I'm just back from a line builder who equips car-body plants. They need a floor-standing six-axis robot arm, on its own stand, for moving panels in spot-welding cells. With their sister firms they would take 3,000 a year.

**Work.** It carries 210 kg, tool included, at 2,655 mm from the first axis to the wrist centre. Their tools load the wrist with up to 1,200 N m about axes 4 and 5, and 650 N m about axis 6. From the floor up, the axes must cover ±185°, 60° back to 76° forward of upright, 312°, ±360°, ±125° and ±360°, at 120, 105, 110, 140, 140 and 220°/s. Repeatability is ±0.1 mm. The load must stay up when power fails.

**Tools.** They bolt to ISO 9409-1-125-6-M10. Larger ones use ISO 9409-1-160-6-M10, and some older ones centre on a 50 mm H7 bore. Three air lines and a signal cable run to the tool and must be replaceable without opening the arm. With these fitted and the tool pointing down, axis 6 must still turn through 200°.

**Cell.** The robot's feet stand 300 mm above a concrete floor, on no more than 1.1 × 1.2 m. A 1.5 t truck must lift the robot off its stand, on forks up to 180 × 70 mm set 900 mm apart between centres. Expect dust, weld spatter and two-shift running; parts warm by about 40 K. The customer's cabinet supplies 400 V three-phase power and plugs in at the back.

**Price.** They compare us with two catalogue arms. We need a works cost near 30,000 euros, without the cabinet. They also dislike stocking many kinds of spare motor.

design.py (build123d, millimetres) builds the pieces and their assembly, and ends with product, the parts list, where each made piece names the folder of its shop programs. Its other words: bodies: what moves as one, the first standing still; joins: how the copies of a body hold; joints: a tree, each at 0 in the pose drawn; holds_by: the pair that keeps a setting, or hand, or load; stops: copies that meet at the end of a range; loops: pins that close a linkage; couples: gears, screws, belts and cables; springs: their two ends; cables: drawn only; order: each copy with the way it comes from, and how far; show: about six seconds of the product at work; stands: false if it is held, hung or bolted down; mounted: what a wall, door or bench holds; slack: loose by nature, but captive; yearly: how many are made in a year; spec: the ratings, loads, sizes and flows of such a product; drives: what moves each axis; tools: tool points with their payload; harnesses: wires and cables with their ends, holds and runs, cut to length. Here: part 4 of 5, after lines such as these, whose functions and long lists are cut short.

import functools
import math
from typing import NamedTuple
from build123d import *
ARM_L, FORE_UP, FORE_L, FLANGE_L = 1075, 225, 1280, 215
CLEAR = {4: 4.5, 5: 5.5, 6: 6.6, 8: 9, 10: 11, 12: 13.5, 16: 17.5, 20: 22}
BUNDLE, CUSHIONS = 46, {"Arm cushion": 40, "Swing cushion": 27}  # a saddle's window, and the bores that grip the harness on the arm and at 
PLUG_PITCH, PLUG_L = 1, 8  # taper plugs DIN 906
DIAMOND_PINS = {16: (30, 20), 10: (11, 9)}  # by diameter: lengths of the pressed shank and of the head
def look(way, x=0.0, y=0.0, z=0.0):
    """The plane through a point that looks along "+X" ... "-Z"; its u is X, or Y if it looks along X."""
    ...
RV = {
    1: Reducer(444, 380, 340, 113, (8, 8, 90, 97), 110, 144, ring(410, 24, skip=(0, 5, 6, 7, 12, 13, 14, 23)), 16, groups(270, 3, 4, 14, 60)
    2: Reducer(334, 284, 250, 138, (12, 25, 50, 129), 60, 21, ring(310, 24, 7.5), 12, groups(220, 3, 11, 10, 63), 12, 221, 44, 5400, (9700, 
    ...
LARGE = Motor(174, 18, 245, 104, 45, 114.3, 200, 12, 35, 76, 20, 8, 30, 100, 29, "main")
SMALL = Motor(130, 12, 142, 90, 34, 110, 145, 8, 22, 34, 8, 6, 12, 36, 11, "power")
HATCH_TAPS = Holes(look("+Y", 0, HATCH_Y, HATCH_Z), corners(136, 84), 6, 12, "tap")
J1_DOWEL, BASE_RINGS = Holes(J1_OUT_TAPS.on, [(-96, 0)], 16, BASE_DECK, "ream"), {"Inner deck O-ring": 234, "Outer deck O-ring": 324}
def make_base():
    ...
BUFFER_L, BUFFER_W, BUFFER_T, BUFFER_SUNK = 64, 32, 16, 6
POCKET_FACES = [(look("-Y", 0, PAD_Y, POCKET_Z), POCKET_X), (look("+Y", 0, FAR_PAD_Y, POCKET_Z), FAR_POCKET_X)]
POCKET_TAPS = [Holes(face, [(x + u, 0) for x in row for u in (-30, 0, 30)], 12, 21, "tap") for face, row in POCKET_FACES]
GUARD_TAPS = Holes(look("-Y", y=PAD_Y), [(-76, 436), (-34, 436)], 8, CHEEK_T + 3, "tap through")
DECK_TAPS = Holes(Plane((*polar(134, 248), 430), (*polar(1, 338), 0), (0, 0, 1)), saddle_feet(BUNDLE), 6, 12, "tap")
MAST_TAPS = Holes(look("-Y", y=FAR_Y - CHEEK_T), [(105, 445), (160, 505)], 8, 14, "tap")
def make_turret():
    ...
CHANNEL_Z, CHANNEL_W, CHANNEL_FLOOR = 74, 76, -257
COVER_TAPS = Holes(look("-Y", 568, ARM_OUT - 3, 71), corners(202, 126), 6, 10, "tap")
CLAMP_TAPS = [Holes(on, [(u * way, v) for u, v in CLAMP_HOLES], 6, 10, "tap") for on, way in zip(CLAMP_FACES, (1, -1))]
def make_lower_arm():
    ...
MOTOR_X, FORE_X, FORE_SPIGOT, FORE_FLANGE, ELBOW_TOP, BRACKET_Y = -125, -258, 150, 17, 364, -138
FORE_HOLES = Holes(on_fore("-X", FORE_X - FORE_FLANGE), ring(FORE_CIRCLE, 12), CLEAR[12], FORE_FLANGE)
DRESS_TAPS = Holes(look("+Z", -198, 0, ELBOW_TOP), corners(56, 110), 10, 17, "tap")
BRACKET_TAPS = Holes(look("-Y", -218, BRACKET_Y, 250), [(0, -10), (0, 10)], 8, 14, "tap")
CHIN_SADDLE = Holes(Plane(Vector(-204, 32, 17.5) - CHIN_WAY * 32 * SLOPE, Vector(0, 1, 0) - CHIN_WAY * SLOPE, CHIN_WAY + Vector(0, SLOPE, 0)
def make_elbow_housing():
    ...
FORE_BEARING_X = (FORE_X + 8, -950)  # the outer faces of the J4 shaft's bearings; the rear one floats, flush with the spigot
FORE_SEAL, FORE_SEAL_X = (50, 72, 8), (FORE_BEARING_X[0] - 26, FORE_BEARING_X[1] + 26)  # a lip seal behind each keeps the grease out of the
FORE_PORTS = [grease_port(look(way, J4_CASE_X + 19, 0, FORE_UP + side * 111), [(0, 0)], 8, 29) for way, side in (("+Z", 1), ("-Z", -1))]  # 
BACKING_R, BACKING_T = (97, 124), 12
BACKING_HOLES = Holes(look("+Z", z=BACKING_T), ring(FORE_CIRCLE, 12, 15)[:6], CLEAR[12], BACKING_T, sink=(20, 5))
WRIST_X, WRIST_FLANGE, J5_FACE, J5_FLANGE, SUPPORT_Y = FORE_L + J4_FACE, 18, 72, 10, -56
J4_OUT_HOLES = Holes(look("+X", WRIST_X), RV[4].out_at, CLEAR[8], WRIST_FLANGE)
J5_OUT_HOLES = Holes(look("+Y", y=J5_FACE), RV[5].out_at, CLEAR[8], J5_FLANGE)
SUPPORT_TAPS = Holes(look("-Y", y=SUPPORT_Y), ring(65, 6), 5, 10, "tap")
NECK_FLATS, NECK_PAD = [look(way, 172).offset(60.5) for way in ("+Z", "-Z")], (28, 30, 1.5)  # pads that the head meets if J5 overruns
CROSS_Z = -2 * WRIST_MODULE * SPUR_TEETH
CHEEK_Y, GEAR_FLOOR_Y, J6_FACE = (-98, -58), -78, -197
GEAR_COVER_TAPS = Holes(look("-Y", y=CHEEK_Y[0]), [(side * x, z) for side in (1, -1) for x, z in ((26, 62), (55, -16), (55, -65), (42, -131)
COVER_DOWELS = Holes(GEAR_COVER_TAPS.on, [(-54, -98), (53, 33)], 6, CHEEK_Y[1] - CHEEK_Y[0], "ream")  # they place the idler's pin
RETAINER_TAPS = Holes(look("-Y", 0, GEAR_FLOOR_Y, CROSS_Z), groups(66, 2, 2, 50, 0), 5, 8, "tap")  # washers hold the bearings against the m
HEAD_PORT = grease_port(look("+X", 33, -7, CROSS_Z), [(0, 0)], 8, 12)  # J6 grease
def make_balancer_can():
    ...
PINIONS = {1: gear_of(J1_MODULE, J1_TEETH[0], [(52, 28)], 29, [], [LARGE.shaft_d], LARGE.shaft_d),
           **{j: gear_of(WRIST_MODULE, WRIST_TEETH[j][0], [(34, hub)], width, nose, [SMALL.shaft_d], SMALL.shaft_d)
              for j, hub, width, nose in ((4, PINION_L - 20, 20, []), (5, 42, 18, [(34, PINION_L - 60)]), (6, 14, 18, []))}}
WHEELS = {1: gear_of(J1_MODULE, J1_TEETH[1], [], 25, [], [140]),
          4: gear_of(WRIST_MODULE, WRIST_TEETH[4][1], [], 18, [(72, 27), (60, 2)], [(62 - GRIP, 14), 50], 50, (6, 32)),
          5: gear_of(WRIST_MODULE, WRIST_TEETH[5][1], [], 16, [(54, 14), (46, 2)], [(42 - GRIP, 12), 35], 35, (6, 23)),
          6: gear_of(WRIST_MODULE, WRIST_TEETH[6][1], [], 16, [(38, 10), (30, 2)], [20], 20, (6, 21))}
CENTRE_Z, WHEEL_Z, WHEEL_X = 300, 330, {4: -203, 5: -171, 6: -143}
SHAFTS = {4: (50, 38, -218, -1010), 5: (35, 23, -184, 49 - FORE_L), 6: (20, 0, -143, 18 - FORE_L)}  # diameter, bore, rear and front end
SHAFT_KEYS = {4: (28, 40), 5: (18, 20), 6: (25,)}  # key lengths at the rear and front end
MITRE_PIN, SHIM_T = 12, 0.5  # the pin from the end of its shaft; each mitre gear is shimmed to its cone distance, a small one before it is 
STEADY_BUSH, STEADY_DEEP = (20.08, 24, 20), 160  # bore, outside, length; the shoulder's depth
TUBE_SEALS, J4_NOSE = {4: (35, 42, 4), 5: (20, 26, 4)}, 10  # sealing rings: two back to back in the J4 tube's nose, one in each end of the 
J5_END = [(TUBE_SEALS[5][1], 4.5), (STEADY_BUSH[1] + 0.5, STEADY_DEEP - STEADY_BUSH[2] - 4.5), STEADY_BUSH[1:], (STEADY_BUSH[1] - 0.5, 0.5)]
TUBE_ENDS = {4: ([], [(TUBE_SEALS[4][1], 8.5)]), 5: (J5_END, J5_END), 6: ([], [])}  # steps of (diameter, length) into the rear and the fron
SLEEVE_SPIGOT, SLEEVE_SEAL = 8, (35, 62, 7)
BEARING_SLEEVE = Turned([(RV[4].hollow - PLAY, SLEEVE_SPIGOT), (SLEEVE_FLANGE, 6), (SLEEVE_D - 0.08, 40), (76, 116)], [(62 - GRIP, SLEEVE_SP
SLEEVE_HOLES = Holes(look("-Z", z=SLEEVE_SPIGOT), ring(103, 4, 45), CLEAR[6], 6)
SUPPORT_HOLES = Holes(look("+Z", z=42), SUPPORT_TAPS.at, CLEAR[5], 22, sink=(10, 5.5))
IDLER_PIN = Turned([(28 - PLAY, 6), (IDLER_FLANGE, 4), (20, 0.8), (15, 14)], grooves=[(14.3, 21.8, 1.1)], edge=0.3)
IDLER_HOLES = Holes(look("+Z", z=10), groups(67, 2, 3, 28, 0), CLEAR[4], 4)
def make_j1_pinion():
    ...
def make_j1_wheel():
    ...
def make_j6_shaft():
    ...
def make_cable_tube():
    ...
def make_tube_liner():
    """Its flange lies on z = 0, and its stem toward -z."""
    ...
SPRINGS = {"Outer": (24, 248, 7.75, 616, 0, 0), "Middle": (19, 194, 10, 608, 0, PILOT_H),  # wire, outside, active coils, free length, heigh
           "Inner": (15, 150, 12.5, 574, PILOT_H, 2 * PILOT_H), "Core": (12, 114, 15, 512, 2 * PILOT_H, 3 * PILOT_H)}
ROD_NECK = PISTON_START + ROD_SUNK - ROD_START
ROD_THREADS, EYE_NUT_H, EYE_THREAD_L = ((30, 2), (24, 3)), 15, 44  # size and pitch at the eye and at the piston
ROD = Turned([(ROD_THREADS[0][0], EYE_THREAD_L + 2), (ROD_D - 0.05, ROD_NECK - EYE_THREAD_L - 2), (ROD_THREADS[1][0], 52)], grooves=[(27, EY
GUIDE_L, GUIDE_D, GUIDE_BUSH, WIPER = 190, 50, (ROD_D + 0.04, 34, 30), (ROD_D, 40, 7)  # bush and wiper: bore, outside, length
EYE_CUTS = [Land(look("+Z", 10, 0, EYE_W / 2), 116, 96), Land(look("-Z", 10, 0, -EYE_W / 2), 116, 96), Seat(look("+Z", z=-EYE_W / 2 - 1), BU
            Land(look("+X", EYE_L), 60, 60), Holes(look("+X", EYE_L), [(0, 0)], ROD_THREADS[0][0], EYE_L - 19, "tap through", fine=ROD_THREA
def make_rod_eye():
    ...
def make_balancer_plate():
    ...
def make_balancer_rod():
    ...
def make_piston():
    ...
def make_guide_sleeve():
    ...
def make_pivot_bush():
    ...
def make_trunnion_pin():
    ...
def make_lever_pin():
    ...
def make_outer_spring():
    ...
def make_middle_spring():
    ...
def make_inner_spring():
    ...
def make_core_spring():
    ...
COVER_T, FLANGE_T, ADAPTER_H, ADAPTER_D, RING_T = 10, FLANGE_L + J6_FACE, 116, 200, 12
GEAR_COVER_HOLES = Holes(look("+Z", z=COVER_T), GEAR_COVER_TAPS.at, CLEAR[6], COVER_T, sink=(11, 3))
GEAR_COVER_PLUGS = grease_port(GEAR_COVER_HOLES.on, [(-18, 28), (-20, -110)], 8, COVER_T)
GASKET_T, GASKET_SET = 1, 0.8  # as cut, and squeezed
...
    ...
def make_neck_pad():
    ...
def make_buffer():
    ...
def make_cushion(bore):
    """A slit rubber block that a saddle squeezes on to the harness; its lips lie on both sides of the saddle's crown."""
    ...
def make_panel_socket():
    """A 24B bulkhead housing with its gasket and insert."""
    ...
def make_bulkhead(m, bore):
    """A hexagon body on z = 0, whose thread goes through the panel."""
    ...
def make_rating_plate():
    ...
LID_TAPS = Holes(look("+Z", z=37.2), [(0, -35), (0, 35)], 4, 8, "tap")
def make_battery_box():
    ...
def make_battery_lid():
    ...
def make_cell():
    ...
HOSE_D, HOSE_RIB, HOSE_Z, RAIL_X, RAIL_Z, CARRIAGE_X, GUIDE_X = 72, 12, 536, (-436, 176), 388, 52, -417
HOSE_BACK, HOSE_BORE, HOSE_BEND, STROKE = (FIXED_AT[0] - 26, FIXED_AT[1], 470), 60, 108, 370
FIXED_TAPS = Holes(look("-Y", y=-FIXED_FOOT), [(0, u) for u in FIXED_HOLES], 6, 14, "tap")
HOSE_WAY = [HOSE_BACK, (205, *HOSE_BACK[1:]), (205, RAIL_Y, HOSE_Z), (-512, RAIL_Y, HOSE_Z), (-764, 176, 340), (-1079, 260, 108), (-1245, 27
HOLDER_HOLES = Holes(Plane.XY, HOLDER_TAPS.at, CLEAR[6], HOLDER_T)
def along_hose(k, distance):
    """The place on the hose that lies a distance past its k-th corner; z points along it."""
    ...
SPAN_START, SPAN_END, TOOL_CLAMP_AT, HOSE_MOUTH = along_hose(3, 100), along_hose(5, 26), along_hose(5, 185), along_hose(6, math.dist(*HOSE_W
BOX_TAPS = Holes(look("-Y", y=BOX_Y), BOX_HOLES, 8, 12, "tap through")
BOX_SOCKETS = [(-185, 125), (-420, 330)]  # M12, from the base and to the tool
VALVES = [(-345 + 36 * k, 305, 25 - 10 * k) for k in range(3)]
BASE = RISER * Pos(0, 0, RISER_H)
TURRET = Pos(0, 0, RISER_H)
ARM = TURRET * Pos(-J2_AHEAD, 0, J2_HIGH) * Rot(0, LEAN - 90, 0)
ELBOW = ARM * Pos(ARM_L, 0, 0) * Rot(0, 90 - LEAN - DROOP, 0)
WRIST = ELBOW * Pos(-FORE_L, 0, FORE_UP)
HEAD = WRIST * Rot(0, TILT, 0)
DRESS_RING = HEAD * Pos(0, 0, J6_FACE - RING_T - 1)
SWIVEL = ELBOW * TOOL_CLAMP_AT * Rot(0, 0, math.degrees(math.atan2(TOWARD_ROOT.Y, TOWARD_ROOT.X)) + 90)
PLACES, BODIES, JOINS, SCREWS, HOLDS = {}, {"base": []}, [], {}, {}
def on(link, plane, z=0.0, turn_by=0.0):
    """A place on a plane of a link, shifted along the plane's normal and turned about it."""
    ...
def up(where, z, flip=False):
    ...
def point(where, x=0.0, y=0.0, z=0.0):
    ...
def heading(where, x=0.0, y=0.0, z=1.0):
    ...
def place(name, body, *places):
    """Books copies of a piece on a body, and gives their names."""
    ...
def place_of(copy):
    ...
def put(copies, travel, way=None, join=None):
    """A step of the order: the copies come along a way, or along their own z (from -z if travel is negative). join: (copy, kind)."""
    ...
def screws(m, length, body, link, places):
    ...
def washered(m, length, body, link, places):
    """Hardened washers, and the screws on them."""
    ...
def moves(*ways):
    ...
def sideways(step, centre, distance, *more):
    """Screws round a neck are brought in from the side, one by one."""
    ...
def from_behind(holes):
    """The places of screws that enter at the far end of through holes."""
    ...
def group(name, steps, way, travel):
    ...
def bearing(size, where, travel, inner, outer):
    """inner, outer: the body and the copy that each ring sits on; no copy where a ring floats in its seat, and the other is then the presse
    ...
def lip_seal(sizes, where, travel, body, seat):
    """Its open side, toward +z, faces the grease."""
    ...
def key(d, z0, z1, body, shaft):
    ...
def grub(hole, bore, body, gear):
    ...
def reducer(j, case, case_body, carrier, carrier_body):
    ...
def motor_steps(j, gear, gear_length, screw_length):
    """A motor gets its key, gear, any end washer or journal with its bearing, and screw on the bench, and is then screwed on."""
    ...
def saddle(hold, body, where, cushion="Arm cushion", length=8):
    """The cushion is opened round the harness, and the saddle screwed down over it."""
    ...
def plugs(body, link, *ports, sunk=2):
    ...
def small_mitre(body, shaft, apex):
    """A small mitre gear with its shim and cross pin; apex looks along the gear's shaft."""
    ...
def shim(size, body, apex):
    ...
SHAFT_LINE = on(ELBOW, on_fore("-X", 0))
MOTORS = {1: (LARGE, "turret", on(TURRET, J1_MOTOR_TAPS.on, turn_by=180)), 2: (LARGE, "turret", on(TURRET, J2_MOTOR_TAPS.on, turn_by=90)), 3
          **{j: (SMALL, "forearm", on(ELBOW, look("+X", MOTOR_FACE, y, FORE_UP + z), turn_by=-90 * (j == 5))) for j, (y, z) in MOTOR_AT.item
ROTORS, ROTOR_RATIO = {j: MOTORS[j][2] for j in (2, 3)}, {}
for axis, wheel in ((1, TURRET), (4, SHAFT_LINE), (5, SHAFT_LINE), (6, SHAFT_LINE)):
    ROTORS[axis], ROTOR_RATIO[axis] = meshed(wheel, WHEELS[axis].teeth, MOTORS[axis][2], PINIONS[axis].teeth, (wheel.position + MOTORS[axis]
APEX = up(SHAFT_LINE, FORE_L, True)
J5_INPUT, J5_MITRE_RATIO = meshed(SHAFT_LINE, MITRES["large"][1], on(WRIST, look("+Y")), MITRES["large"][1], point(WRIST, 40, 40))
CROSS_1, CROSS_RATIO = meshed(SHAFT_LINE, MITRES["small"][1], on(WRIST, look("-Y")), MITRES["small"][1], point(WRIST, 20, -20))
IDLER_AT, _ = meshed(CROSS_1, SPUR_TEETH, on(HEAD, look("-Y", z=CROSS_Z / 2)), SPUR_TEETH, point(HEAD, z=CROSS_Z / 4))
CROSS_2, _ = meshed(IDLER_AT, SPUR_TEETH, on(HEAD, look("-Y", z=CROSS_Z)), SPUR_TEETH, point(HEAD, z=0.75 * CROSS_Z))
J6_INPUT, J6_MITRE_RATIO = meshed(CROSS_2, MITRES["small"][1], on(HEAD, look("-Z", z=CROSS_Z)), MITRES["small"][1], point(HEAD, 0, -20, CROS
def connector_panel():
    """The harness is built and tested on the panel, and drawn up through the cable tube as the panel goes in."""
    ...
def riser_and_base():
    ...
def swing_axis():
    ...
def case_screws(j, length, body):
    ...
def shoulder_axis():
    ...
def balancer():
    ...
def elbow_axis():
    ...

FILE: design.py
def forearm():
    at = lambda x: up(SHAFT_LINE, -x)
    length = {j: rear - front for j, (_, _, rear, front) in SHAFTS.items()}
    sleeve = on(WRIST, look("-X", WRIST_X + SLEEVE_SPIGOT))
    shaft = lambda j: (f"J{j} shaft", f"J{j} shaft-1")

    def wheel(j, size=None):
        steps = [key(SHAFTS[j][0], 0, SHAFT_KEYS[j][0], *shaft(j)), put(place(f"J{j} wheel", f"J{j} shaft", at(WHEEL_X[j])), -120), grub(WHEELS[j].grub_hole(), SHAFTS[j][0], f"J{j} shaft", f"J{j} wheel-1")]
        return steps + ([bearing(size, at(WHEEL_X[j]), -90, shaft(j + 1), (f"J{j} shaft", f"J{j} wheel-1"))] if size else [])

    inner = [{"put": place("J6 shaft", "J6 shaft", at(SHAFTS[6][2]))}, bearing("6004", up(APEX, 36), -40, shaft(6), ("J5 shaft", "Large mitre gear-1")), *small_mitre(*shaft(6), APEX)]
    middle = [{"put": place("J5 shaft", "J5 shaft", at(SHAFTS[5][2]))}]
    for mouth in (up(at(SHAFTS[5][2]), 0, True), at(SHAFTS[5][3])):
        middle += [put(place("Steady bush", "J5 shaft", up(mouth, -STEADY_DEEP)), STEADY_DEEP + 5, join=("J5 shaft-1", "press")), lip_seal(TUBE_SEALS[5], up(mouth, -J5_END[0][1]), 10, *shaft(5))]
    between = up(at(SHAFTS[4][3]), TUBE_SEALS[4][2] - TUBE_ENDS[4][1][0][1])
    # The front bearing goes on the J4 shaft, and the J5 shaft into its sleeve, under the bench press, before a seal stands in the anvil's way
    j4_rear, j4_front = (bearing("6010", at(x), way, shaft(4), ("forearm", seat)) for x, way, seat in ((FORE_BEARING_X[0], -60, None), (FORE_BEARING_X[1] + 16, 80, "Forearm-1")))
    j5_rear, j5_front = (bearing("6007", up(sleeve, z), way, shaft(5), ("wrist", "Bearing sleeve-1")) for z, way in ((SLEEVE_SPIGOT, -30), (BEARING_SLEEVE.length() - 14, 40)))
    outer = [{"put": place("J4 shaft", "J4 shaft", at(SHAFTS[4][2]))}, j4_front, lip_seal(TUBE_SEALS[4], up(between, 0, True), -15, *shaft(4)), lip_seal(TUBE_SEALS[4], between, 10, *shaft(4)),
             key(50, length[4] - J4_NOSE - SHAFT_KEYS[4][1], length[4] - J4_NOSE, *shaft(4)),
             put(place("J4 input gear", "J4 shaft", at(FORE_BEARING_X[1])), 60), grub(INPUT_GRUB, 50, "J4 shaft", "J4 input gear-1")]
    cartridge = [{"put": place("Bearing sleeve", "wrist", sleeve)}, j5_rear, *group("middle shaft", middle, heading(sleeve, z=-1), 200), j5_front,
                 lip_seal(SLEEVE_SEAL, up(sleeve, SLEEVE_SEAL[2], True), 870, "wrist", "Bearing sleeve-1")]  # a fitting cone takes the lip over the keyseat
    bench = [{"put": place("Forearm", "forearm", ELBOW)}, *plugs("forearm", ELBOW, *FORE_PORTS),
             *[lip_seal(FORE_SEAL, up(at(x), 0, rear), 70, "forearm", "Forearm-1") for x, rear in zip(FORE_SEAL_X, (True, False))],
             *group("outer shaft", outer, heading(SHAFT_LINE), 800), j4_rear,
             put(reducer(4, on(WRIST, J4_OUT_HOLES.on), "forearm", on(WRIST, J4_OUT_HOLES.on), "wrist"), -60), case_screws(4, 50, "forearm"),
             *group("bearing sleeve", cartridge, heading(sleeve), 900)]
    bench += [screws(6, 16, "wrist", sleeve, from_behind(SLEEVE_HOLES)),
              shim("large", "J5 shaft", APEX), key(35, length[5] - SHAFT_KEYS[5][1], length[5], *shaft(5)),
              put(place("Large mitre gear", "J5 shaft", APEX), -30), grub(MITRE_GRUB, 35, "J5 shaft", "Large mitre gear-1"),
              *wheel(4, "6007"), *wheel(5, "6004"), *group("inner shaft", inner, heading(SHAFT_LINE), 1150), *wheel(6)]
    halves = [on(ELBOW, FORE_HOLES.on, turn_by=a) for a in (15, 195)]
    return [put(place("Forearm O-ring", "forearm", at(FORE_X)), 10), *group("forearm", bench, heading(SHAFT_LINE), 130),
            *[{"put": place("Backing ring half", "forearm", half), "path": moves((heading(half), 30), (heading(half, 0, 1, 0), 130), (heading(ELBOW, 0, 1, 0), 300))} for half in halves],
            *[one for half in halves for one in sideways(screws(12, 45, "forearm", half, BACKING_HOLES.places()) | {"travel": 45 + BACKING_T}, SHAFT_LINE, 40, (heading(SHAFT_LINE), 150))],
            *motor_steps(3, "J3 input gear", INPUTS[3].length(), 50),
            *[step for j, screw in ((6, 20), (5, 100), (4, 100)) for step in motor_steps(j, f"J{j} pinion", PINIONS[j].blank.length(), screw)]]


def wrist():
    def spur(body, line, shaft):
        return [key(20, 61, 75, body, shaft), put(place("Wrist spur gear", body, up(line, -GEAR_FLOOR_Y)), 25), put(place("Circlip 20", body, up(line, 94)), 6, join=(shaft, "snap"))]

    support, cover, j5_cover, left = on(WRIST, look("-Y", y=-36)), on(HEAD, GEAR_COVER_TAPS.on, GASKET_SET), on(HEAD, look("+Y", y=J5_FACE + RV[5].case[2])), heading(CROSS_1)
    upper, lower = ("upper cross shaft", "Cross shaft-1"), ("lower cross shaft", "Cross shaft-2")
    sleeve = [{"put": place("Support sleeve", "wrist", support)}, bearing("6816", on(HEAD, look("-Y", y=-66)), 20, ("wrist", "Support sleeve-1"), ("head", "Wrist head-1"))]
    first = [{"put": place("Cross shaft", upper[0], up(CROSS_1, 18))}, *small_mitre(*upper, CROSS_1), bearing("6004", support, 70, upper, ("wrist", "Support sleeve-1")),
             *group("support sleeve", sleeve, heading(support), 70), bearing("6004", up(support, 30), 40, upper, ("wrist", "Support sleeve-1")), *spur(upper[0], CROSS_1, upper[1])]
    second = [{"put": place("Cross shaft", lower[0], up(CROSS_2, 18))}, *small_mitre(*lower, CROSS_2), bearing("6304", up(CROSS_2, 36), 70, lower, ("head", "Wrist head-1")),
              put(place("Bearing spacer", lower[0], up(CROSS_2, 51)), 55), bearing("6304", up(CROSS_2, 63), 40, lower, ("head", "Wrist head-1"))]
    lower_key, *lower_gear = spur(lower[0], CROSS_2, lower[1])
    idler = [{"put": place("Idler gear", "idler", up(IDLER_AT, 94, True))}, bearing("NUP202", up(IDLER_AT, 83), 15, ("head", "Idler pin-1"), ("idler", "Idler gear-1"))]
    pin = up(cover * Pos(0, CROSS_Z / 2), IDLER_PIN.outside[0][1], True)
    lid = [{"put": place("Gear cover", "head", cover)}, put(place("Idler pin", "head", pin), 15), screws(4, 10, "head", pin, IDLER_HOLES.places()),
           *group("idler", idler, heading(CROSS_1, z=-1), 20), put(place("Circlip 15", "head", up(IDLER_AT, 83, True)), 6, join=("Idler pin-1", "snap")),
           *plugs("head", cover, GEAR_COVER_PLUGS, sunk=0)]
    j5 = [{"put": reducer(5, on(HEAD, J5_OUT_HOLES.on), "head", on(WRIST, J5_OUT_HOLES.on), "wrist") + place("J5 input gear", "J5 input", up(J5_INPUT, 49))},
          shim("large", "J5 input", J5_INPUT), key(35, 0, SHAFT_KEYS[5][1], "J5 input", "J5 input gear-1"), put(place("Large mitre gear", "J5 input", J5_INPUT), -30), grub(MITRE_GRUB, 35, "J5 input", "Large mitre gear-2")]
    j6 = [{"put": reducer(6, up(HEAD, J6_FACE), "head", up(HEAD, J6_FACE), "flange") + place("J6 input gear", "J6 input", up(J6_INPUT, 18))}, *small_mitre("J6 input", "J6 input gear-1", J6_INPUT)]
    bench = [{"put": place("Wrist head", "head", HEAD)}, *plugs("head", HEAD, HEAD_PORT), put(place("Lip seal 80x95x6", "head", on(HEAD, look("-Y", y=CHEEK_Y[1]))), 45, join=("Wrist head-1", "press")),
             *group("wrist body", [{"put": place("Wrist body", "wrist", WRIST)}, put(place("Sleeve O-ring", "wrist", on(WRIST, SUPPORT_TAPS.on)), 10),
                                   *[put(place("Neck pad", "wrist", on(WRIST, flat)), 10, join=("Wrist body-1", "glue")) for flat in NECK_FLATS]], heading(HEAD), 220),
             *group("J5 reducer", j5, heading(J5_INPUT), 100),
             *[step for q in from_behind(J5_OUT_HOLES) for step in sideways(screws(8, 20, "wrist", WRIST, [q]), WRIST, 15, (heading(HEAD, (WRIST * q).position.X - WRIST.position.X, 0, 0), 30))],
             put(place("J5 cover", "head", j5_cover), 30), *washered(8, 50, "head", j5_cover, from_behind(J5_COVER_HOLES)), *plugs("head", j5_cover, J5_PORT, sunk=0),
             *group("upper cross shaft", first, left, 100), screws(5, 25, "wrist", support, SUPPORT_HOLES.places()), *group("lower cross shaft", [*second, lower_key], left, 100),
             put(place("End washer M5", "head", *[HEAD * q for q in RETAINER_TAPS.places()]), 25), screws(5, 8, "head", HEAD, RETAINER_TAPS.places(END_WASHERS[5][1])), *lower_gear,
             put(place("Dowel 6x20", "head", *[HEAD * q for q in COVER_DOWELS.places(-10)]), 15, join=("Wrist head-1", "press")), put(place("Cover gasket", "head", on(HEAD, GEAR_COVER_TAPS.on)), 20),
             *group("gear cover", lid, left, 30), screws(6, 16, "head", cover, GEAR_COVER_HOLES.places()),
             *group("J6 reducer", j6, heading(J6_INPUT), 40), case_screws(6, 30, "head")]
    return [*group("wrist", bench, heading(SHAFT_LINE), 240), *sideways(screws(8, 30, "wrist", WRIST, from_behind(J4_OUT_HOLES)), WRIST, 80)]


def tool_end():
    flange, face = up(HEAD, J6_FACE + 4, True), up(HEAD, -FLANGE_L, True)
    halves = [DRESS_RING * Rot(0, 0, a) for a in (0, 180)]
    kit = [("Swivel clamp", SWIVEL), ("Hose tail", ELBOW), ("Line ends", ELBOW * HOSE_MOUTH), ("Hose protector", ELBOW * along_hose(5, 50))]
    return [put(place("Tool flange", "flange", flange), 20), screws(8, 20, "flange", flange, FLANGE_HOLES.places()),
            put(place("Diamond pin 10", "flange", face * Pos(*TOOL_DOWEL) * Rot(0, 0, TOOL_DOWEL_ANGLE)), 20, join=("Tool flange-1", "press")),
            *[put(place("Dress ring half", "flange", half), 90, heading(half, 0, 1, 0), ("Tool flange-1", "clamp")) for half in halves], *[screws(6, 35, "flange", half, RING_CUTS[0].places()) for half in halves],
            put(place("Tool clamp", "flange", DRESS_RING) + [place(name, "swivel", where)[0] for name, where in kit], 60, heading(face)), screws(6, 20, "flange", DRESS_RING, from_behind(HOLDER_HOLES)),
            put(place("Tool adapter", "flange", face), 20), *[step | {"travel": ADAPTER_H + 20} for step in washered(10, 25, "flange", face, from_behind(ADAPTER_HOLES))],
            put(place("Centring boss", "flange", on(face, FACE_RECESS.on)), 20), screws(4, 10, "flange", on(face, FACE_RECESS.on), BOSS_HOLES.places())]


PLUG_TURN = {1: 0, 2: 180, 3: 0, 4: 180, 5: 90, 6: 90}  # which way each motor's plugs lead off
MOTOR_COPY = {1: "Large %s-1", 2: "Large %s-2", 3: "Large %s-3", 6: "Small %s-1", 5: "Small %s-2", 4: "Small %s-3"}


def harness_fittings():
    guard, bracket = on(TURRET, GUARD_TAPS.on), ELBOW * Plane((0, BRACKET_Y, 0), (0, 0, -1), (0, -1, 0)).location
    plates = (("Clamp plate", Pos(PLATE_SADDLE, 0, CLAMP_PLATE.t)), ("Angled plate", legs(ANGLED_PLATE)[1][2] * Pos(ANGLED_SADDLE, 0, ANGLED_PLATE.t)))
    hatch = on(BASE, HATCH_TAPS.on)
    steps = [*connector_panel(), *saddle("mast", "turret", up(on(TURRET, MAST_TAPS.on) * Pos(0, MAST_Z), 0, True), "Swing cushion"),
             *[{"put": step["put"], "path": moves(((0, 0, 1), 50), ((-0.2, 1, 1), 700))} for step in saddle("deck", "turret", on(TURRET, DECK_TAPS.on), length=10)],
             *group("cable guard", [{"put": place("Cable guard", "turret", up(guard, GUARD.t) * Rot(0, 180, 0))}, *saddle("guard", "turret", up(guard * Pos(*GUARD_SADDLE) * Rot(0, 0, 90), 0, True))], heading(guard), 60),
             screws(8, 16, "turret", TURRET, GUARD_TAPS.places(GUARD.t))]
    for (name, seat), taps, hold in zip(plates, CLAMP_TAPS, ("arm low", "arm high")):
        steps += [put(place(name, "lower arm", on(ARM, taps.on)), 20), screws(6, 12, "lower arm", ARM, taps.places(CLAMP_PLATE.t)), *saddle(hold, "lower arm", on(ARM, taps.on) * seat * Rot(0, 0, 90))]
    cover = [{"put": place("Side cover", "base", hatch)}, put(place("Conduit socket", "base", up(hatch, HATCH.t)), 20), put(place(f"Lock nut M{CONDUIT_M}", "base", up(hatch, 0, True)), 20)]
    return [*steps, *group("elbow bracket", [{"put": place("Elbow bracket", "forearm", bracket)}, *saddle("bracket", "forearm", bracket * legs(BRACKET)[1][2] * Pos(*BRACKET_SADDLE, BRACKET.t) * Rot(0, 0, 90))], heading(ELBOW, -0.4, -1, 1), 200),
            screws(8, 16, "forearm", ELBOW, BRACKET_TAPS.places(BRACKET.t)), *saddle("chin", "forearm", on(ELBOW, CHIN_SADDLE.on, turn_by=90), length=10),
            *[{"put": place(f"{kind.title()} plug", body, on(where, motor_socket(m, kind), turn_by=PLUG_TURN[j])), "path": moves((heading(where, 1, 0, 0), SOCKET_H + 0.3), (heading(where, 0, -1, 0), 30))}
              for j, (m, body, where) in MOTORS.items() for kind in ("coder", m.plug)],
            put(place("Harness cover", "lower arm", on(ARM, COVER_TAPS.on)), 20), screws(6, 10, "lower arm", ARM, COVER_TAPS.places(HARNESS_COVER.t)),
            *group("side cover", cover, heading(hatch), 20), screws(6, 10, "base", BASE, HATCH_TAPS.places(HATCH.t))]


def outfit():
    pockets = [step for (face, row), taps, turn_by in zip(POCKET_FACES, POCKET_TAPS, (0, 180))
               for step in (put(place("Fork pocket", "turret", *[on(TURRET, face) * Pos(x, 0) * Rot(0, 0, turn_by) for x in row]), 30), *washered(12, 30, "turret", TURRET, taps.places(POCKET_T)))]
    plate, guide = ELBOW * Pos(0, 0, ELBOW_TOP) * Rot(0, 0, 90), ELBOW * along_hose(2, HOSE_WAY[2][0] - GUIDE_X)
    kit = {"forearm": [("Retractor rail", ELBOW), ("Retractor hood", ELBOW), ("Retractor front", on(ELBOW, Plane((RAIL_X[0], RAIL_Y, RAIL_Z), (0, -1, 0), (-1, 0, 0)))),
                       ("Retractor rear", on(ELBOW, look("+X", RAIL_X[1], RAIL_Y, RAIL_Z))),
                       ("Guide clamp", guide), ("Hose trumpet", guide), ("Hose trumpet", up(guide, 0, True))],
           "carriage": [("Retractor carriage", ELBOW), ("Carriage clamp", ELBOW * along_hose(2, HOSE_WAY[2][0] - CARRIAGE_X)), ("Dress hose", ELBOW), ("Hose protector", ELBOW * along_hose(3, 76))]}
    return [*pockets,
            put(place("Dress plate", "forearm", plate), 100), screws(10, 20, "forearm", ELBOW, DRESS_TAPS.places(DRESS_PLATE.t)),
            put(place("Junction box", "forearm", ELBOW) + place("Valve manifold", "forearm", ELBOW), 60, heading(ELBOW, 0, 1, 0)), screws(8, 16, "forearm", ELBOW, BOX_TAPS.places(DRESS_PLATE.t)),
            put([place(name, body, where)[0] for body, parts in kit.items() for name, where in parts], 300), screws(6, 16, "forearm", ELBOW, [Pos(*q, RAIL_Z - 8) for q in RAIL_HOLES]),
            put(place("Fixed clamp", "forearm", ELBOW * along_hose(0, 26)) + place("Hose end", "forearm", ELBOW * along_hose(0, -22)), 100, heading(ELBOW)),
            screws(6, 16, "forearm", place_of("Fixed clamp-1"), FIXED_TAPS.places(DRESS_PLATE.t))]


ORDER = [*riser_and_base(), *swing_axis(), *shoulder_axis(), *balancer(), *elbow_axis(), *forearm(), *wrist(), *tool_end(), *harness_fittings(), *outfit()]


BLUE, BLACK, STEEL = "#3f78ad paint", "black paint", "steel"
IRON, S235, C45, GEAR_STEEL, A356 = "ductile iron", "mild steel S235", "steel C45", "case-hardening steel 16MnCr5", "aluminium A356"
MADE = [
    (IRON, BLUE, ["Base", "Turret", "Lower arm", "Elbow housing", "Wrist body", "Wrist head", "Balancer can", "J5 cover"]),
    (IRON, "blackened steel", ["Piston"]),
    (A356, BLUE, ["Forearm"]),
    (C45, BLUE, ["Backing ring half"]),
    (IRON, "#f0b400 paint", ["Tool adapter"]),
    ("aluminium 6061-T6", BLUE, ["Gear cover"]),
    ("aluminium 6061-T6", BLACK, ["Dress ring half"]),
    (S235, "#4a4a4c paint", ["Floor plate", "Riser drum", "Top plate"]),
    ("structural steel S355", BLACK, ["Fork pocket"]),
    (S235, BLACK, ["Dress plate", "Cable mast", "Spring pilot", "Inner pilot", "Core pilot"]),
    (S235, BLUE, ["Balancer plate", "Balancer spacer", "Connector panel", "Cable tray", "Cable guard", "Clamp plate", "Angled plate", "Elbow bracket"]),
    ("steel DC01", BLUE, ["Balancer cap", "Side cover", "Harness cover", "Cable saddle"]),
    ("alloy steel 42CrMo4", STEEL, [*[f"J{j} {gear}" for j in PINIONS for gear in ("pinion", "wheel")], "Wrist spur gear", "Idler gear"]),
    ("hardened shaft steel", STEEL, [f"J{j} shaft" for j in SHAFTS]),
    ("alloy steel 42CrMo4", "chrome", ["Balancer rod"]),
    (C45, STEEL, ["Cable tube", "Bearing sleeve", "Support sleeve", "Cross shaft", "Bearing spacer", "Idler pin", "Pinion journal", "Guide sleeve"]),
    ("alloy steel 42CrMo4", "blackened steel", ["Trunnion pin", "Lever pin", "Rod eye", "Tool flange"]),
    (C45, "blackened steel", ["Centring boss"]),
    ("phosphor bronze", "bronze", ["Pivot bush"]),
    ("spring steel", BLACK, [f"{which} spring" for which in SPRINGS]),
    ("rubber NBR", "black rubber", ["Cover gasket"]),
]


def thread(d, pitch, start, end, male=False):
    return {"male": male, "d": d, "pitch": pitch, "from": start, "to": end}


def threads(*features):
    return [thread(h.d, h.pitch(), point(q), point(q, z=-h.depth)) for h in features for q in h.places()]


def bought(name, finish, grams, **more):
    return {"bought": name, "finish": finish, "grams": round(grams), **({"material": "rubber NBR"} if "rubber" in finish else {}), **more}


def reducer_pieces(j):
    rv = RV[j]
    unit = f"J{j} {'hollow ' * (j in (1, 4))}cycloidal reducer, RV type, {rv.ratio}:1, {rv.torque} N m, {rv.outer} mm, with main bearings and seal"
    tapped = {"reducer case": [J1_CASE_TAPS] * (j == 1), "reducer carrier": carrier_taps(j), "input gear": {1: [CENTRE_TAPS], 4: [INPUT_GRUB]}.get(j, [])}
    finish = {"reducer case": "blackened steel", "reducer seal": "black rubber", "O-ring": "black rubber", "face O-ring": "black rubber"}
    grams = dict(zip(("reducer case", "reducer carrier", "main bearing", "cycloid disc", "crank", "input gear"), rv.grams)) | {"reducer seal": rv.carrier / 12, "O-ring": rv.spigot / 70, "face O-ring": FACE_RING[j] / 70, "input bearing": 75, "thrust bearing": 2.5 * rv.hollow}
    return {f"J{j} {part}": bought(unit, finish.get(part, STEEL), grams[part], threads=threads(*tapped.get(part, []))) for part in grams if f"J{j} {part}" in PLACES}


def motor_pieces(size, m, kw):
    unit = f"AC servo motor 400 V {kw} kW, {m.torque} N m, {m.peak} N m peak, 4000 rpm, {m.square} flange, with 90 V brake and absolute encoder"
    socket = lambda kind: [thread(SOCKET_D[kind], 1, point(motor_socket(m, kind).location), point(motor_socket(m, kind).location, z=SOCKET_H), True)]
    parts = [("motor housing", BLACK, 0.25, socket(m.plug)), ("motor stator", "copper", 0.36, []), ("motor rotor", STEEL, 0.22, threads(shaft_end(m))), ("motor bearing", STEEL, 0.01, []),
             ("motor brake", STEEL, 0.138, []), ("coder cap", "#c0281e plastic", 0.01, socket("coder")), ("coder board", "green plastic", 0.002, []), ("motor O-ring", "black rubber", 0.0001, [])]
    return {f"{size} {part}": bought(unit, finish, 1000 * share * m.kg, threads=tapped) for part, finish, share, tapped in parts}


DRESS_KIT, BOX_KIT, CELL_KIT = "dress pack: NW70 corrugated hose with clamps (brass inserts) on a linear spring retractor", "steel junction box 300 x 300 x 120, wired to its manifold of three 24 V 2 W valves", "battery box with lid, brass inserts, 1 A fuse and four LR20 cells, 6 V"
PIECES = {
    **{name: {"folder": name.lower().replace(" ", "_"), "material": material, "finish": finish} for material, finish, names in MADE for name in names},
    **{name: piece for j in RV for name, piece in reducer_pieces(j).items()},
    **motor_pieces("Large", LARGE, 5.5), **motor_pieces("Small", SMALL, 2.5), **SCREWS,
    **{f"Bearing {size} {side}": bought(f"{'cylindrical roller' if 'NUP' in size else 'deep groove ball'} bearing {size}{'-2RS' * (size in SEALED)} {bore}x{d}x{w}", STEEL, grams / 2)
       for size, (bore, d, w, grams) in BEARINGS.items() for side in ("inner", "outer")},
    **{name: {"bought": "parallel key DIN 6885 A " + name[4:], "finish": STEEL, "material": C45} for name in PLACES if name.startswith("Key")},
    **{name: {"bought": "ISO4026 " + name[10:], "finish": "blackened steel"} for name in PLACES if name.startswith("Set screw")},
    **{f"Taper plug M{m}": bought(f"taper plug DIN 906 M{m} x {PLUG_PITCH}, hexagon socket", "blackened steel", 0.35 * m, threads=[thread(m, PLUG_PITCH, [0, 0, 0], [0, 0, -PLUG_L], True)]) for m in (8, 10)},
    **{name: {"bought": "ISO2338 " + name[6:]} for name in PLACES if name.startswith("Dowel")},
    **{f"Diamond pin {d}": {"bought": f"hardened diamond locating pin {d}x{sum(lengths)}, shank ground to p6", "finish": STEEL, "material": "bearing steel 100Cr6"} for d, lengths in DIAMOND_PINS.items()},
    **{f"Washer M{m}": {"bought": "hardened washer 300 HV {}x{}x{}".format(*sizes), "finish": "blackened steel", "material": C45} for m, sizes in WASHERS.items()},
    **{f"Shim {bore}": {"bought": f"shim ring DIN 988 {bore}x{d}, 0.3 to 0.7 as measured", "finish": STEEL, "material": "spring steel"} for bore, d in SHIMS.items()},
    "Mitre pin": {"bought": "hardened grooved pin ISO 8740 5x30", "finish": STEEL, "material": "bearing steel 100Cr6"},
    "Steady bush": bought("oil-filled sintered bronze bush ISO 2795 20x24x20", "bronze", 18, material="sintered bronze"),
    "Guide bush": bought("PTFE-lined plain bush ISO 3547 30x34x30", "bronze", 45), "Rod wiper": bought("metal-cased rod wiper 30x40x7", "black rubber", 12),
    "Tube liner": bought("bell-mouth pipe liner for an 88 bore, 95 Shore A", "black rubber", 220, material="TPU"),
    **{name: bought(f"slit rubber clamp insert {BUNDLE} x {BUNDLE} x {SADDLE_W}, bore {bore}", "black rubber", 35) for name, bore in CUSHIONS.items()},
    **{name: bought("radial shaft seal DIN 3760 " + name[9:], "black rubber", 25) for name in PLACES if name.startswith("Lip seal")},
    **{"Lip seal {}x{}x{}".format(*sizes): bought("steel-cased lip sealing ring G {}x{}x{}".format(*sizes), "black rubber", sizes[0] / 10) for sizes in TUBE_SEALS.values()},
    **{f"End washer M{m}": {"bought": f"shaft end washer {CLEAR[m]}x{d}x{t}", "finish": STEEL, "material": C45} for m, (d, t) in END_WASHERS.items()},
    **{f"Circlip {d}": bought(f"circlip DIN 471 {d}", "blackened steel", 1, flexible=True, material="spring steel") for d in (15, 20)},
    **{f"{kind.title()} plug": bought(f"M{d} angled {kind} plug, keyed, 8 pins, {rating}", "black plastic", 4 * d, threads=[thread(d, 1, [0, 0, 0], [0, 0, SOCKET_H])]) for (kind, d), rating in zip(SOCKET_D.items(), ("630 V 70 A", "630 V 28 A", "60 V 3 A"))},
    "Large mitre gear": bought("hardened mitre gear, module 2.5, 28 teeth", STEEL, 450, material=GEAR_STEEL, threads=threads(MITRE_GRUB)),
    "Small mitre gear": bought("hardened mitre gear, module 2.5, 18 teeth", STEEL, 110, material=GEAR_STEEL),
    "Floor anchor": {"bought": "ROD M16x100", "finish": "zinc steel"},
    "Washer M16": {"bought": "ISO7089 M16", "finish": "zinc steel"},
    "Forearm O-ring": bought("O-ring 152 x 2, NBR", "black rubber", 2), "Sleeve O-ring": bought("O-ring 73 x 2, NBR", "black rubber", 1),
    **{name: bought(f"O-ring {d + 1} x 2, NBR", "black rubber", d / 80) for name, d in BASE_RINGS.items()},
    "Earth stud": bought("earth stud M6 x 20, brass", "brass", 7, threads=[thread(6, 1, [0, 0, 0], [0, 0, -20], True)]),
    "Lock washer": {"bought": "toothed lock washer DIN 6798 A 6.4", "finish": "zinc steel", "material": "spring steel"}, "Nut M6": {"bought": "ISO4032 M6", "finish": "zinc steel"},
    "Piston nut": bought("hexagon nut M24, class 10", STEEL, 110, threads=[thread(24, 3, [0, 0, 0], [0, 0, 21.5])]),
    "Nut M16": {"bought": "ISO4032 M16", "finish": "zinc steel"},
    "Nut M24": bought("thin hexagon nut M24, class 05", STEEL, 62, threads=[thread(24, 3, [0, 0, 0], [0, 0, 12])]),
    "Eye nut": bought("thin hexagon nut ISO 8675 M30 x 2, class 05", STEEL, 120, threads=[thread(*ROD_THREADS[0], [0, 0, 0], [0, 0, EYE_NUT_H])]),
    "Grease nipple": bought("grease nipple DIN 71412 A M10", "zinc steel", 12, threads=[thread(10, 1.5, [0, 0, 0], [0, 0, -8], True)]),
    "Buffer": bought(f"urethane stop pad {BUFFER_L} x {BUFFER_W} x {BUFFER_T}, 95 Shore A", "black rubber", 40, material="TPU"),

    "Neck pad": bought("self-adhesive urethane pad {} x {} x {}, 95 Shore A".format(*NECK_PAD), "black rubber", 2, material="TPU"),
    **{name: bought(unit, finish, grams, threads=[thread(m, 1.5, [0, 0, 0], [0, 0, -length], True)])
       for name, unit, finish, grams, m, length in (("Air inlet", "push-in bulkhead union M16 for 8 mm hose", "brass", 35, 16, 16), ("User socket", "M12 panel socket, 8 pins, M16 thread", "zinc steel", 25, 16, 16),
                                                    ("Conduit socket", "blanked conduit socket NW70, M50", "#b8682a plastic", 140, CONDUIT_M, 12))},
    **{f"Lock nut M{m}": bought(f"gland lock nut M{m} x 1.5", "zinc steel", grams, threads=[thread(m, 1.5, [0, 0, 0], [0, 0, 5])]) for m, grams in ((16, 8), (CONDUIT_M, 45))},
    "Rating plate": bought("self-adhesive aluminium rating plate 150 x 26", "aluminium", 5),
    "Panel socket": bought("heavy-duty bulkhead socket 24B, keyed, 500 V, crimp modules", "grey paint", 330),
    "Battery box": bought(CELL_KIT, "black plastic", 130, threads=threads(LID_TAPS)), "Battery lid": bought(CELL_KIT, "black plastic", 50), "Cell": bought(CELL_KIT, "zinc steel", 140),
    "Junction box": bought(BOX_KIT, "#74767c paint", 5500, threads=threads(BOX_TAPS)), "Valve manifold": bought(BOX_KIT, "#a02020 paint", 900),
    "Retractor rail": bought(DRESS_KIT, "aluminium", 3600), "Retractor hood": bought(DRESS_KIT, "#4f8fe8 paint", 900), "Retractor carriage": bought(DRESS_KIT, "aluminium", 500),
    "Hose end": bought(DRESS_KIT, "copper", 150), "Dress hose": bought(DRESS_KIT, "black plastic", 4200), "Hose tail": bought(DRESS_KIT, "black plastic", 800),  # with their lines and the free stretches
    "Fixed clamp": bought(DRESS_KIT, "black plastic", 400, threads=threads(FIXED_TAPS)), "Tool clamp": bought(DRESS_KIT, BLACK, 650), "Swivel clamp": bought(DRESS_KIT, "black plastic", 280), "Line ends": bought(DRESS_KIT, "#b9b48f plastic", 60),
    **{name: bought(DRESS_KIT, "black plastic", 220) for name in ("Retractor front", "Retractor rear", "Guide clamp", "Carriage clamp", "Hose trumpet", "Hose protector")},
}
PIECES["Balancer rod"]["threads"] = [thread(*size, [0, 0, z0], [0, 0, z1], True) for size, (z0, z1) in zip(ROD_THREADS, ((0, EYE_THREAD_L), (ROD_NECK + 6, ROD.length())))]
PIECES["Rod eye"]["threads"] = threads(EYE_CUTS[-1])


# ---- Wiring. The cabinet, with its amplifiers, brake outputs and two-channel stop chain, feeds two sockets on the base:
#   motor rail   400 V three-phase from one amplifier an axis: J1 to J3 20 A (67 A peak) on 6 mm2, J4 to J6 8 A (24 A peak) on 2.5 mm2; socket 1 to each power plug
#   brake rail   90 V DC, 0.4 A a brake on 0.75 mm2, to the same plugs; the stop chain cuts both rails, and springs close the brakes
#   coder rail   5 V, 0.3 A a pulse coder, with its serial pair; socket 2 to each coder plug
#   backup rail  6 V from the four cells, to each pulse coder by way of socket 2
#   tool rail    24 V, 1 A, with three outputs and three inputs; user socket to the junction box, and on to the valves and through the dress hose
#   tool air     6 bar; air inlet to the valve manifold, and from each valve through the dress hose
# J1 twists the 600 mm that lie on its axis by 310 degrees a metre. So power and brakes pass it as loose cores in a sleeve, and have jackets only from the turret on
def plug_end(j, kind):
    kind = kind if kind == "coder" else MOTORS[j][0].plug
    plug, (_, high, out) = f"{kind.title()} plug-{j - 3 * (kind == 'power')}", PLUG[kind]
    return {"on": MOTOR_COPY[j] % ("coder cap" if kind == "coder" else "motor housing"), "drawn": plug, "by": f"M{SOCKET_D[kind]} 8", "at": point(place_of(plug), out, 0, high), "out": heading(place_of(plug), 1, 0, 0),
            "keyed": f"by its length and its tag J{j}", "after": plug}


def motor_lines(j):
    """The single cores and the cables of a motor."""
    amps, size = (20, 6) if j <= 3 else (8, 2.5)
    power = [("U", "red", amps), ("V", "white", amps), ("W", "black", amps), ("PE", "green-yellow", 0), ("BK+", "brown 0.75 mm2", 0.4), ("BK-", "blue 0.75 mm2", 0.4)]
    coder = [("+5V", "red 0.5 mm2", 0.3), ("0V", "black 0.5 mm2", 0.3), ("SD+", "white", 0.02), ("SD-", "green", 0.02), ("VBAT", "orange", 0.01), ("FG", "grey", 0)]
    cores = lambda nets: [[f"J{j}_{net}", str(6 * (j - 1) + k + 1), str(k + 1), colour, load] for k, (net, colour, load) in enumerate(nets)]
    wires = [[net, f"rm.{pin}", f"power{j}.{far}" if j < 3 else f"strip.{pin}", f"{colour if 'mm2' in colour else f'{colour} {size} mm2'} PTFE flex 600 V", load] for net, pin, far, colour, load in cores(power)]
    feeds = [] if j < 3 else [("4x6", 15, cores(power)[:4]), ("2x0.75", 7, cores(power)[4:])] if j == 3 else [("6x2.5", 15, cores(power))]
    return wires, [*[{"kind": f"{kind} grey torsion-rated robot cable, ETFE cores, 600 V", "d": d, "from": "strip", "to": f"power{j}", "cores": nets} for kind, d, nets in feeds],
                   {"kind": "6x0.14 grey screened twisted-pair torsion-rated robot cable", "d": 5.5, "from": "rp", "to": f"coder{j}", "cores": cores(coder)}]


def signal_cable(start, end):
    nets = zip(("+24V", "0V", "DO1", "DO2", "DO3", "DI1", "DI2", "DI3"), ("brown", "blue", "white", "green", "yellow", "grey", "pink", "red"), (1, 1, 0.1, 0.1, 0.1, 0.01, 0.01, 0.01))
    return {"kind": "8x0.25 grey screened torsion-rated robot cable", "d": 5.5, "from": start, "to": end, "cores": [[f"EE_{net}", str(k + 1), str(k + 1), colour, load] for k, (net, colour, load) in enumerate(nets)]}


def box_end(k):
    return {"on": "Junction box-1", "by": "M12 8", "at": point(ELBOW, BOX_SOCKETS[k][0], BOX_Y - 10, BOX_SOCKETS[k][1]), "out": heading(ELBOW, 0, -1, 0), "keyed": "one has pins, the other sockets"}


def harness():
    panel, kinds = place_of("Connector panel-1"), ("coder", "power")
    inward, way = heading(panel, z=-1), lambda link, *spots: [point(link, *q) for q in spots]
    ends = {name: {"on": "Connector panel-1", "drawn": f"Panel socket-{k + 1}", "by": "heavy-duty 42", "at": point(panel, SOCKETS_Y[k], 0, -8), "out": inward, "amps": amps, "keyed": "by coding pins", "fitted_in_place": True} for k, (name, amps) in enumerate((("rm", 40), ("rp", 10)))}
    ends |= {"cells": {"on": "Battery box-1", "by": "solder", "at": point(panel, BATTERY_Y, 0, -14), "out": inward, "pitch": 1.5},
             "earth": {"on": "Earth stud-1", "by": "ring M6", "at": point(panel, *EARTH_AT, LUG_Z), "out": heading(panel, 1, 0, 0), "row": inward},
             **{end: {"on": f"{name}-1", "by": by, "at": point(panel, *BULKHEADS[name][0], PANEL.t - 16), "out": inward} for end, name, by in (("air", "Air inlet", "fitting"), ("user", "User socket", "solder"))},
             "strip": {"by": "strip", "body": "turret", "at": point(TURRET, -160, 75, 620), "along": [0, 0, -1]}, "box": box_end(0) | {"after": "Junction box-1"},
             "valves": {"on": "Valve manifold-1", "by": "fitting", "at": point(ELBOW, VALVES[1][0] + 55, BOX_Y + 14, 40), "out": heading(ELBOW, 1, 0, 0), "after": "Valve manifold-1"},
             **{f"{kind}{j}": plug_end(j, kind) for j in MOTORS for kind in kinds}}
    holds = HOLDS | {"fan": {"at": point(BASE, 280, -15, 108), "along": heading(BASE, -1, 0.2, 0)}, "turret fan": {"body": "turret", "at": point(TURRET, -160, 75, 790), "along": [0, 0, -1]},
                     "elbow fan": {"body": "forearm", "at": point(ELBOW, -120, 200, 110), "along": heading(ELBOW, 1, 0, 0.3)}}
    tied, sleeved, black = (lambda *via, cover=cover: {"via": list(via), "cover": cover} for cover in ("ties", "grey sleeve", "sleeve"))
    runs = [tied("rm", 235, "fan"), tied("rp", 165, "fan"), sleeved("cells", 220, "fan"), ["earth", 160, "fan"], ["air", 135, "fan"], ["user", 140, "fan"], black("fan", 100, "tray"),
            black("tray", 940, *way(BASE, (40, 0, 135), (0, 0, 220), (0, 0, 390)), "mast"),
            black("mast", 335, *way(TURRET, (-24, 10, 885), (-80, 37, 910), (-137, 64, 882)), "turret fan"), black("turret fan", 180, "strip"),
            black("turret fan", 230, *way(TURRET, (-135, 45, 680)), "power1"), ["turret fan", 225, *way(TURRET, (-115, 45, 705)), "coder1"],
            black("turret fan", 375, *way(TURRET, (-195, 110, 640), (-215, 150, 555)), "power2"), ["turret fan", 365, *way(TURRET, (-185, 150, 690), (-195, 250, 610)), "coder2"],
            sleeved("strip", 365, *way(TURRET, (-135, 52, 492), (-75, -3, 459)), "deck"),
            sleeved("deck", 340, *way(TURRET, (-66, -230, 462), (-72, -330, 472)), "guard"),
            sleeved("guard", 465, *way(TURRET, (-270, -415, 505), (-305, -428, 600), (-275, -395, 680)), "arm low"),
            sleeved("arm low", 815, *way(ARM, (310, -342, 25), (440, -286, CHANNEL_Z), (568, -283, CHANNEL_Z), (700, -286, CHANNEL_Z), (820, -340, 70)), "arm high"),
            sleeved("arm high", 750, *way(ELBOW, (-90, -420, 45), (-110, -490, 85), (-240, -420, 160), (-325, -250, 205)), "bracket"),
            sleeved("bracket", 300, *way(ELBOW, (-300, -70, 80)), "chin"),
            ["chin", 340, *way(ELBOW, (-190, 145, -70)), "power3"], ["chin", 355, *way(ELBOW, (-190, 170, -50)), "coder3"], tied("chin", 270, *way(ELBOW, (-215, 160, 55)), "elbow fan"),
            ["elbow fan", 245, "coder4"], ["elbow fan", 205, "power4"],
            *[["elbow fan", length, *way(ELBOW, (45, 130, 125), (100, 0, 150)), f"{kind}5"] for kind, length in zip(kinds, (475, 475))],
            *[["elbow fan", length, *way(ELBOW, (60, 215, 130), (120, 150, 140)), f"{kind}6"] for kind, length in zip(kinds, (420, 380))],
            ["chin", 310, *way(ELBOW, (-240, 170, 60)), "box"], ["chin", 410, *way(ELBOW, (-190, 200, 5), (-160, 300, 25)), "valves"]]
    wires = [*[[f"J{j}_VBAT", f"cells.{j}", f"rp.{6 * j - 1}", "AWG22 orange", 0.01] for j in MOTORS], *[[f"J{j}_0V", f"cells.{6 + j}", f"rp.{6 * j - 4}", "AWG22 black", 0.01] for j in MOTORS],
             ["PE", "rm.37", "earth.1", "6 mm2 green-yellow"], *[wire for j in MOTORS for wire in motor_lines(j)[0]]]
    cables = [*[cable for j in MOTORS for cable in motor_lines(j)[1]], signal_cable("user", "box"), {"kind": "blue PU hose 8x5", "d": 8, "from": "air", "to": "valves"}]
    return {"name": "Arm harness", "after": "Cable tray-1", "ends": ends, "holds": holds, "runs": runs, "wires": wires, "cables": cables}


def tool_cable():
    """From the junction box into the dress hose."""
    ends = {"box": box_end(1), "hose": {"on": "Hose end-1", "by": "lead", "at": point(ELBOW, HOSE_BACK[0] - 22, HOSE_BACK[1], HOSE_BACK[2] + 22), "out": heading(ELBOW, -1, 0, 0)}}
    return {"name": "Tool cable", "ends": ends, "runs": [["hose", 360, point(ELBOW, -370, 265, 480), point(ELBOW, -420, 215, 385), "box"]], "cables": [signal_cable("box", "hose")]}


def free_hose():
    """The dress hose's loop behind the carriage, and its span to the tool."""
    at = lambda body, where: [body, point(ELBOW * where), heading(ELBOW * where)]
    legs = [math.dist(a, b) for a, b in zip(HOSE_WAY, HOSE_WAY[1:])]
    ways = ([at("forearm", along_hose(0, 4)), at("carriage", along_hose(0, legs[0] - HOSE_BEND)), at("carriage", along_hose(1, legs[1] / 2)), at("carriage", along_hose(2, HOSE_WAY[2][0] - CARRIAGE_X - 22))],
            [at("carriage", SPAN_START), at("carriage", along_hose(4, 60)), at("swivel", SPAN_END)])
    return [{"d": HOSE_D - 2, "finish": "black plastic", "through": way} for way in ways]


def air_hose(k):
    """From the end of the dress hose down to a valve."""
    (x, y, z), across = VALVES[k], HOSE_BACK[1] + 20 * (k - 1)
    ends = {"hose": {"on": "Hose end-1", "by": "fitting", "at": point(ELBOW, HOSE_BACK[0] - 22, across, HOSE_BACK[2]), "out": heading(ELBOW, -1, 0, 0)},
            "valve": {"on": "Valve manifold-1", "by": "fitting", "at": point(ELBOW, x, y - 14, z), "out": heading(ELBOW, 0, -1, 0)}}
    way = [point(ELBOW, *q) for q in ((-350, across, 410), (-330, across, 260), (-300, across - 40, 130), (x, y - 110, z + 30))]
    return {"name": f"Air hose {k + 1}", "ends": ends, "runs": [["hose", 640, *way, "valve"]], "cables": [{"kind": "blue PU hose 12x8", "d": 12, "from": "hose", "to": "valve"}]}


def hinge(name, parent, body, where, limits=None):
    return {"name": name, "type": "hinge", "on": parent, "moves": body, "at": point(where), "axis": heading(where), **({"range": limits} if limits else {})}


def couple(follows, drive, ratio, follower, driver, unit=False):
    return {"follows": follows, "drive": drive, "ratio": ratio, "between": [follower, driver], **({"unit": True} if unit else {})}


def drive(j, speed, efficiency, **more):
    m = MOTORS[j][0]
    gearing = RV[j].ratio * abs(ROTOR_RATIO.get(j, 1)) * efficiency
    return {"joint": f"J{j}", "by": [MOTOR_COPY[j] % "motor stator", MOTOR_COPY[j] % "motor rotor"], "rated": int(min(m.torque * gearing, RV[j].torque)), "peak": int(min(m.peak * gearing, 2.5 * RV[j].torque)), "speed": speed, "brake": True, **more}


def copies(name, piece):
    return [where * piece for where in PLACES[name]]


if __name__ == "__main__":
    assembly = Compound(children=[
        place_of("Connector panel-1") * make_connector_panel(),  # Connector panel-1
        *copies("Panel socket", make_panel_socket()),  # Panel socket
        place_of("Battery box-1") * make_battery_box(),  # Battery box-1
        place_of("Battery lid-1") * make_battery_lid(),  # Battery lid-1
        *copies("Cell", make_cell()),  # Cell
        place_of("Earth stud-1") * make_screw(6, 20),  # Earth stud-1
        place_of("Lock washer-1") * make_washer(6.4, 11, 0.7),  # Lock washer-1
        *copies("Nut M6", make_nut(6, 10, 5.2)),  # Nut M6
        place_of("Cable tray-1") * make_cable_tray(),  # Cable tray-1
        *copies("Cable saddle", make_cable_saddle()),  # Cable saddle
        *copies("Swing cushion", make_cushion(CUSHIONS["Swing cushion"])),  # Swing cushion
        *copies("Arm cushion", make_cushion(CUSHIONS["Arm cushion"])),  # Arm cushion
        place_of("Air inlet-1") * make_bulkhead(16, 5),  # Air inlet-1
        place_of("User socket-1") * make_bulkhead(16, 10),  # User socket-1
        *copies("Lock nut M16", make_nut(16, 22, 5)),  # Lock nut M16
        place_of("Floor plate-1") * make_floor_plate(),  # Floor plate-1
        place_of("Riser drum-1") * make_riser_drum(),  # Riser drum-1
        place_of("Top plate-1") * make_top_plate(),  # Top plate-1
        *copies("Floor anchor", make_stud(16, 100)),  # Floor anchor
        *copies("Washer M16", make_washer(17, 30, 3)),  # Washer M16
        *copies("Nut M16", make_nut(16, 24, 14.8)),  # Nut M16
        place_of("Base-1") * make_base(),  # Base-1
        *copies("Dowel 16x50", make_pin(16, 50)),  # Dowel 16x50
        place_of("Diamond pin 16-1") * make_diamond_pin(16),  # Diamond pin 16-1
        place_of("Rating plate-1") * make_rating_plate(),  # Rating plate-1
        place_of("Inner deck O-ring-1") * make_o_ring(BASE_RINGS["Inner deck O-ring"]),  # Inner deck O-ring-1
        place_of("Outer deck O-ring-1") * make_o_ring(BASE_RINGS["Outer deck O-ring"]),  # Outer deck O-ring-1
        place_of("J1 input gear-1") * make_reducer_input(1),  # J1 input gear-1
        *copies("Bearing 6820 inner", make_bearing_ring("6820", False)),  # Bearing 6820 inner
        *copies("Bearing 6820 outer", make_bearing_ring("6820", True)),  # Bearing 6820 outer
        place_of("J1 wheel-1") * make_j1_wheel(),  # J1 wheel-1
        place_of("J1 reducer case-1") * make_reducer_case(1),  # J1 reducer case-1
        place_of("J1 reducer carrier-1") * make_reducer_carrier(1),  # J1 reducer carrier-1
        place_of("J1 reducer seal-1") * make_reducer_seal(1),  # J1 reducer seal-1
        place_of("J1 O-ring-1") * make_o_ring(RV[1].spigot),  # J1 O-ring-1
        place_of("J1 face O-ring-1") * make_o_ring(FACE_RING[1]),  # J1 face O-ring-1
        *copies("J1 main bearing", make_main_bearing(1)),  # J1 main bearing
        *copies("J1 cycloid disc", make_reducer_disc(1)),  # J1 cycloid disc
        *copies("J1 crank", make_reducer_crank(1)),  # J1 crank
        place_of("Cable tube-1") * make_cable_tube(),  # Cable tube-1
        *copies("Tube liner", make_tube_liner()),  # Tube liner
        place_of("Cable mast-1") * make_cable_mast(),  # Cable mast-1
        place_of("Turret-1") * make_turret(),  # Turret-1
        place_of("Lip seal 100x120x12-1") * make_lip_seal(100, 120, 12),  # Lip seal 100x120x12-1
        *copies("Grease nipple", make_grease_nipple()),  # Grease nipple
        *copies("Taper plug M10", make_taper_plug(10)),  # Taper plug M10
        *copies("Buffer", make_buffer()),  # Buffer
        *copies("Neck pad", make_neck_pad()),  # Neck pad
        *copies("Large motor rotor", make_motor_rotor(LARGE)),  # Large motor rotor
        *copies("Large motor housing", make_motor_housing(LARGE)),  # Large motor housing
        *copies("Large motor stator", make_motor_stator(LARGE)),  # Large motor stator
        *copies("Large motor brake", make_motor_brake(LARGE)),  # Large motor brake
        *copies("Large coder cap", make_coder_cap(LARGE)),  # Large coder cap
        *copies("Large coder board", make_coder_board(LARGE)),  # Large coder board
        *copies("Large motor O-ring", make_o_ring(LARGE.pilot)),  # Large motor O-ring
        *copies("Large motor bearing", make_motor_bearing(LARGE)),  # Large motor bearing
        *copies("Key 10x6x52", make_key(10, 6, 52)),  # Key 10x6x52
        place_of("J1 pinion-1") * make_j1_pinion(),  # J1 pinion-1
        place_of("End washer M8-1") * make_end_washer(8),  # End washer M8-1
        place_of("J2 reducer case-1") * make_reducer_case(2),  # J2 reducer case-1
        place_of("J2 reducer carrier-1") * make_reducer_carrier(2),  # J2 reducer carrier-1
        place_of("J2 reducer seal-1") * make_reducer_seal(2),  # J2 reducer seal-1
        place_of("J2 O-ring-1") * make_o_ring(RV[2].spigot),  # J2 O-ring-1
        place_of("J2 face O-ring-1") * make_o_ring(FACE_RING[2]),  # J2 face O-ring-1
        *copies("J2 main bearing", make_main_bearing(2)),  # J2 main bearing
        *copies("J2 cycloid disc", make_reducer_disc(2)),  # J2 cycloid disc
        *copies("J2 crank", make_reducer_crank(2)),  # J2 crank
        place_of("J2 input gear-1") * make_reducer_input(2),  # J2 input gear-1
        place_of("Lower arm-1") * make_lower_arm(),  # Lower arm-1
        place_of("Balancer rod-1") * make_balancer_rod(),  # Balancer rod-1
        place_of("Piston-1") * make_piston(),  # Piston-1
        place_of("Piston nut-1") * make_nut(24, 36, 21.5),  # Piston nut-1
        place_of("Nut M24-1") * make_nut(24, 36, 12),  # Nut M24-1
        place_of("Eye nut-1") * make_nut(30, 46, EYE_NUT_H),  # Eye nut-1
        place_of("Balancer plate-1") * make_balancer_plate(),  # Balancer plate-1
        place_of("Balancer spacer-1") * make_balancer_spacer(),  # Balancer spacer-1
        place_of("Guide sleeve-1") * make_guide_sleeve(),  # Guide sleeve-1
        *copies("Guide bush", make_bush(*GUIDE_BUSH)),  # Guide bush
        place_of("Rod wiper-1") * make_lip_seal(*WIPER),  # Rod wiper-1
        place_of("Spring pilot-1") * make_spring_pilot(),  # Spring pilot-1
        place_of("Inner pilot-1") * make_inner_pilot(),  # Inner pilot-1
        place_of("Core pilot-1") * make_core_pilot(),  # Core pilot-1
        place_of("Rod eye-1") * make_rod_eye(),  # Rod eye-1
        *copies("Pivot bush", make_pivot_bush()),  # Pivot bush
        place_of("Balancer can-1") * make_balancer_can(),  # Balancer can-1
        place_of("Outer spring-1") * make_outer_spring(),  # Outer spring-1
        place_of("Middle spring-1") * make_middle_spring(),  # Middle spring-1
        place_of("Inner spring-1") * make_inner_spring(),  # Inner spring-1
        place_of("Core spring-1") * make_core_spring(),  # Core spring-1
        place_of("Balancer cap-1") * make_balancer_cap(),  # Balancer cap-1
        *copies("Trunnion pin", make_trunnion_pin()),  # Trunnion pin
        place_of("Lever pin-1") * make_lever_pin(),  # Lever pin-1
        place_of("Elbow housing-1") * make_elbow_housing(),  # Elbow housing-1
        place_of("J3 reducer case-1") * make_reducer_case(3),  # J3 reducer case-1
        place_of("J3 reducer carrier-1") * make_reducer_carrier(3),  # J3 reducer carrier-1
        place_of("J3 reducer seal-1") * make_reducer_seal(3),  # J3 reducer seal-1
        place_of("J3 O-ring-1") * make_o_ring(RV[3].spigot),  # J3 O-ring-1
        place_of("J3 face O-ring-1") * make_o_ring(FACE_RING[3]),  # J3 face O-ring-1
        *copies("J3 main bearing", make_main_bearing(3)),  # J3 main bearing
        *copies("J3 cycloid disc", make_reducer_disc(3)),  # J3 cycloid disc
        *copies("J3 crank", make_reducer_crank(3)),  # J3 crank
        place_of("J6 shaft-1") * make_j6_shaft(),  # J6 shaft-1
        *copies("Bearing 6004 inner", make_bearing_ring("6004", False)),  # Bearing 6004 inner
        *copies("Bearing 6004 outer", make_bearing_ring("6004", True)),  # Bearing 6004 outer
        *copies("Small mitre gear", make_mitre_gear("small")),  # Small mitre gear
        *copies("Mitre pin", make_pin(5.05, 30)),  # Mitre pin
        *copies("Shim 20", make_washer(20, SHIMS[20], SHIM_T)),  # Shim 20
        *copies("Shim 35", make_washer(35, SHIMS[35], SHIM_T)),  # Shim 35
        *copies("Steady bush", make_bush(*STEADY_BUSH)),  # Steady bush
        *copies("Lip seal 20x26x4", make_lip_seal(*TUBE_SEALS[5])),  # Lip seal 20x26x4
        *copies("Lip seal 35x42x4", make_lip_seal(*TUBE_SEALS[4])),  # Lip seal 35x42x4
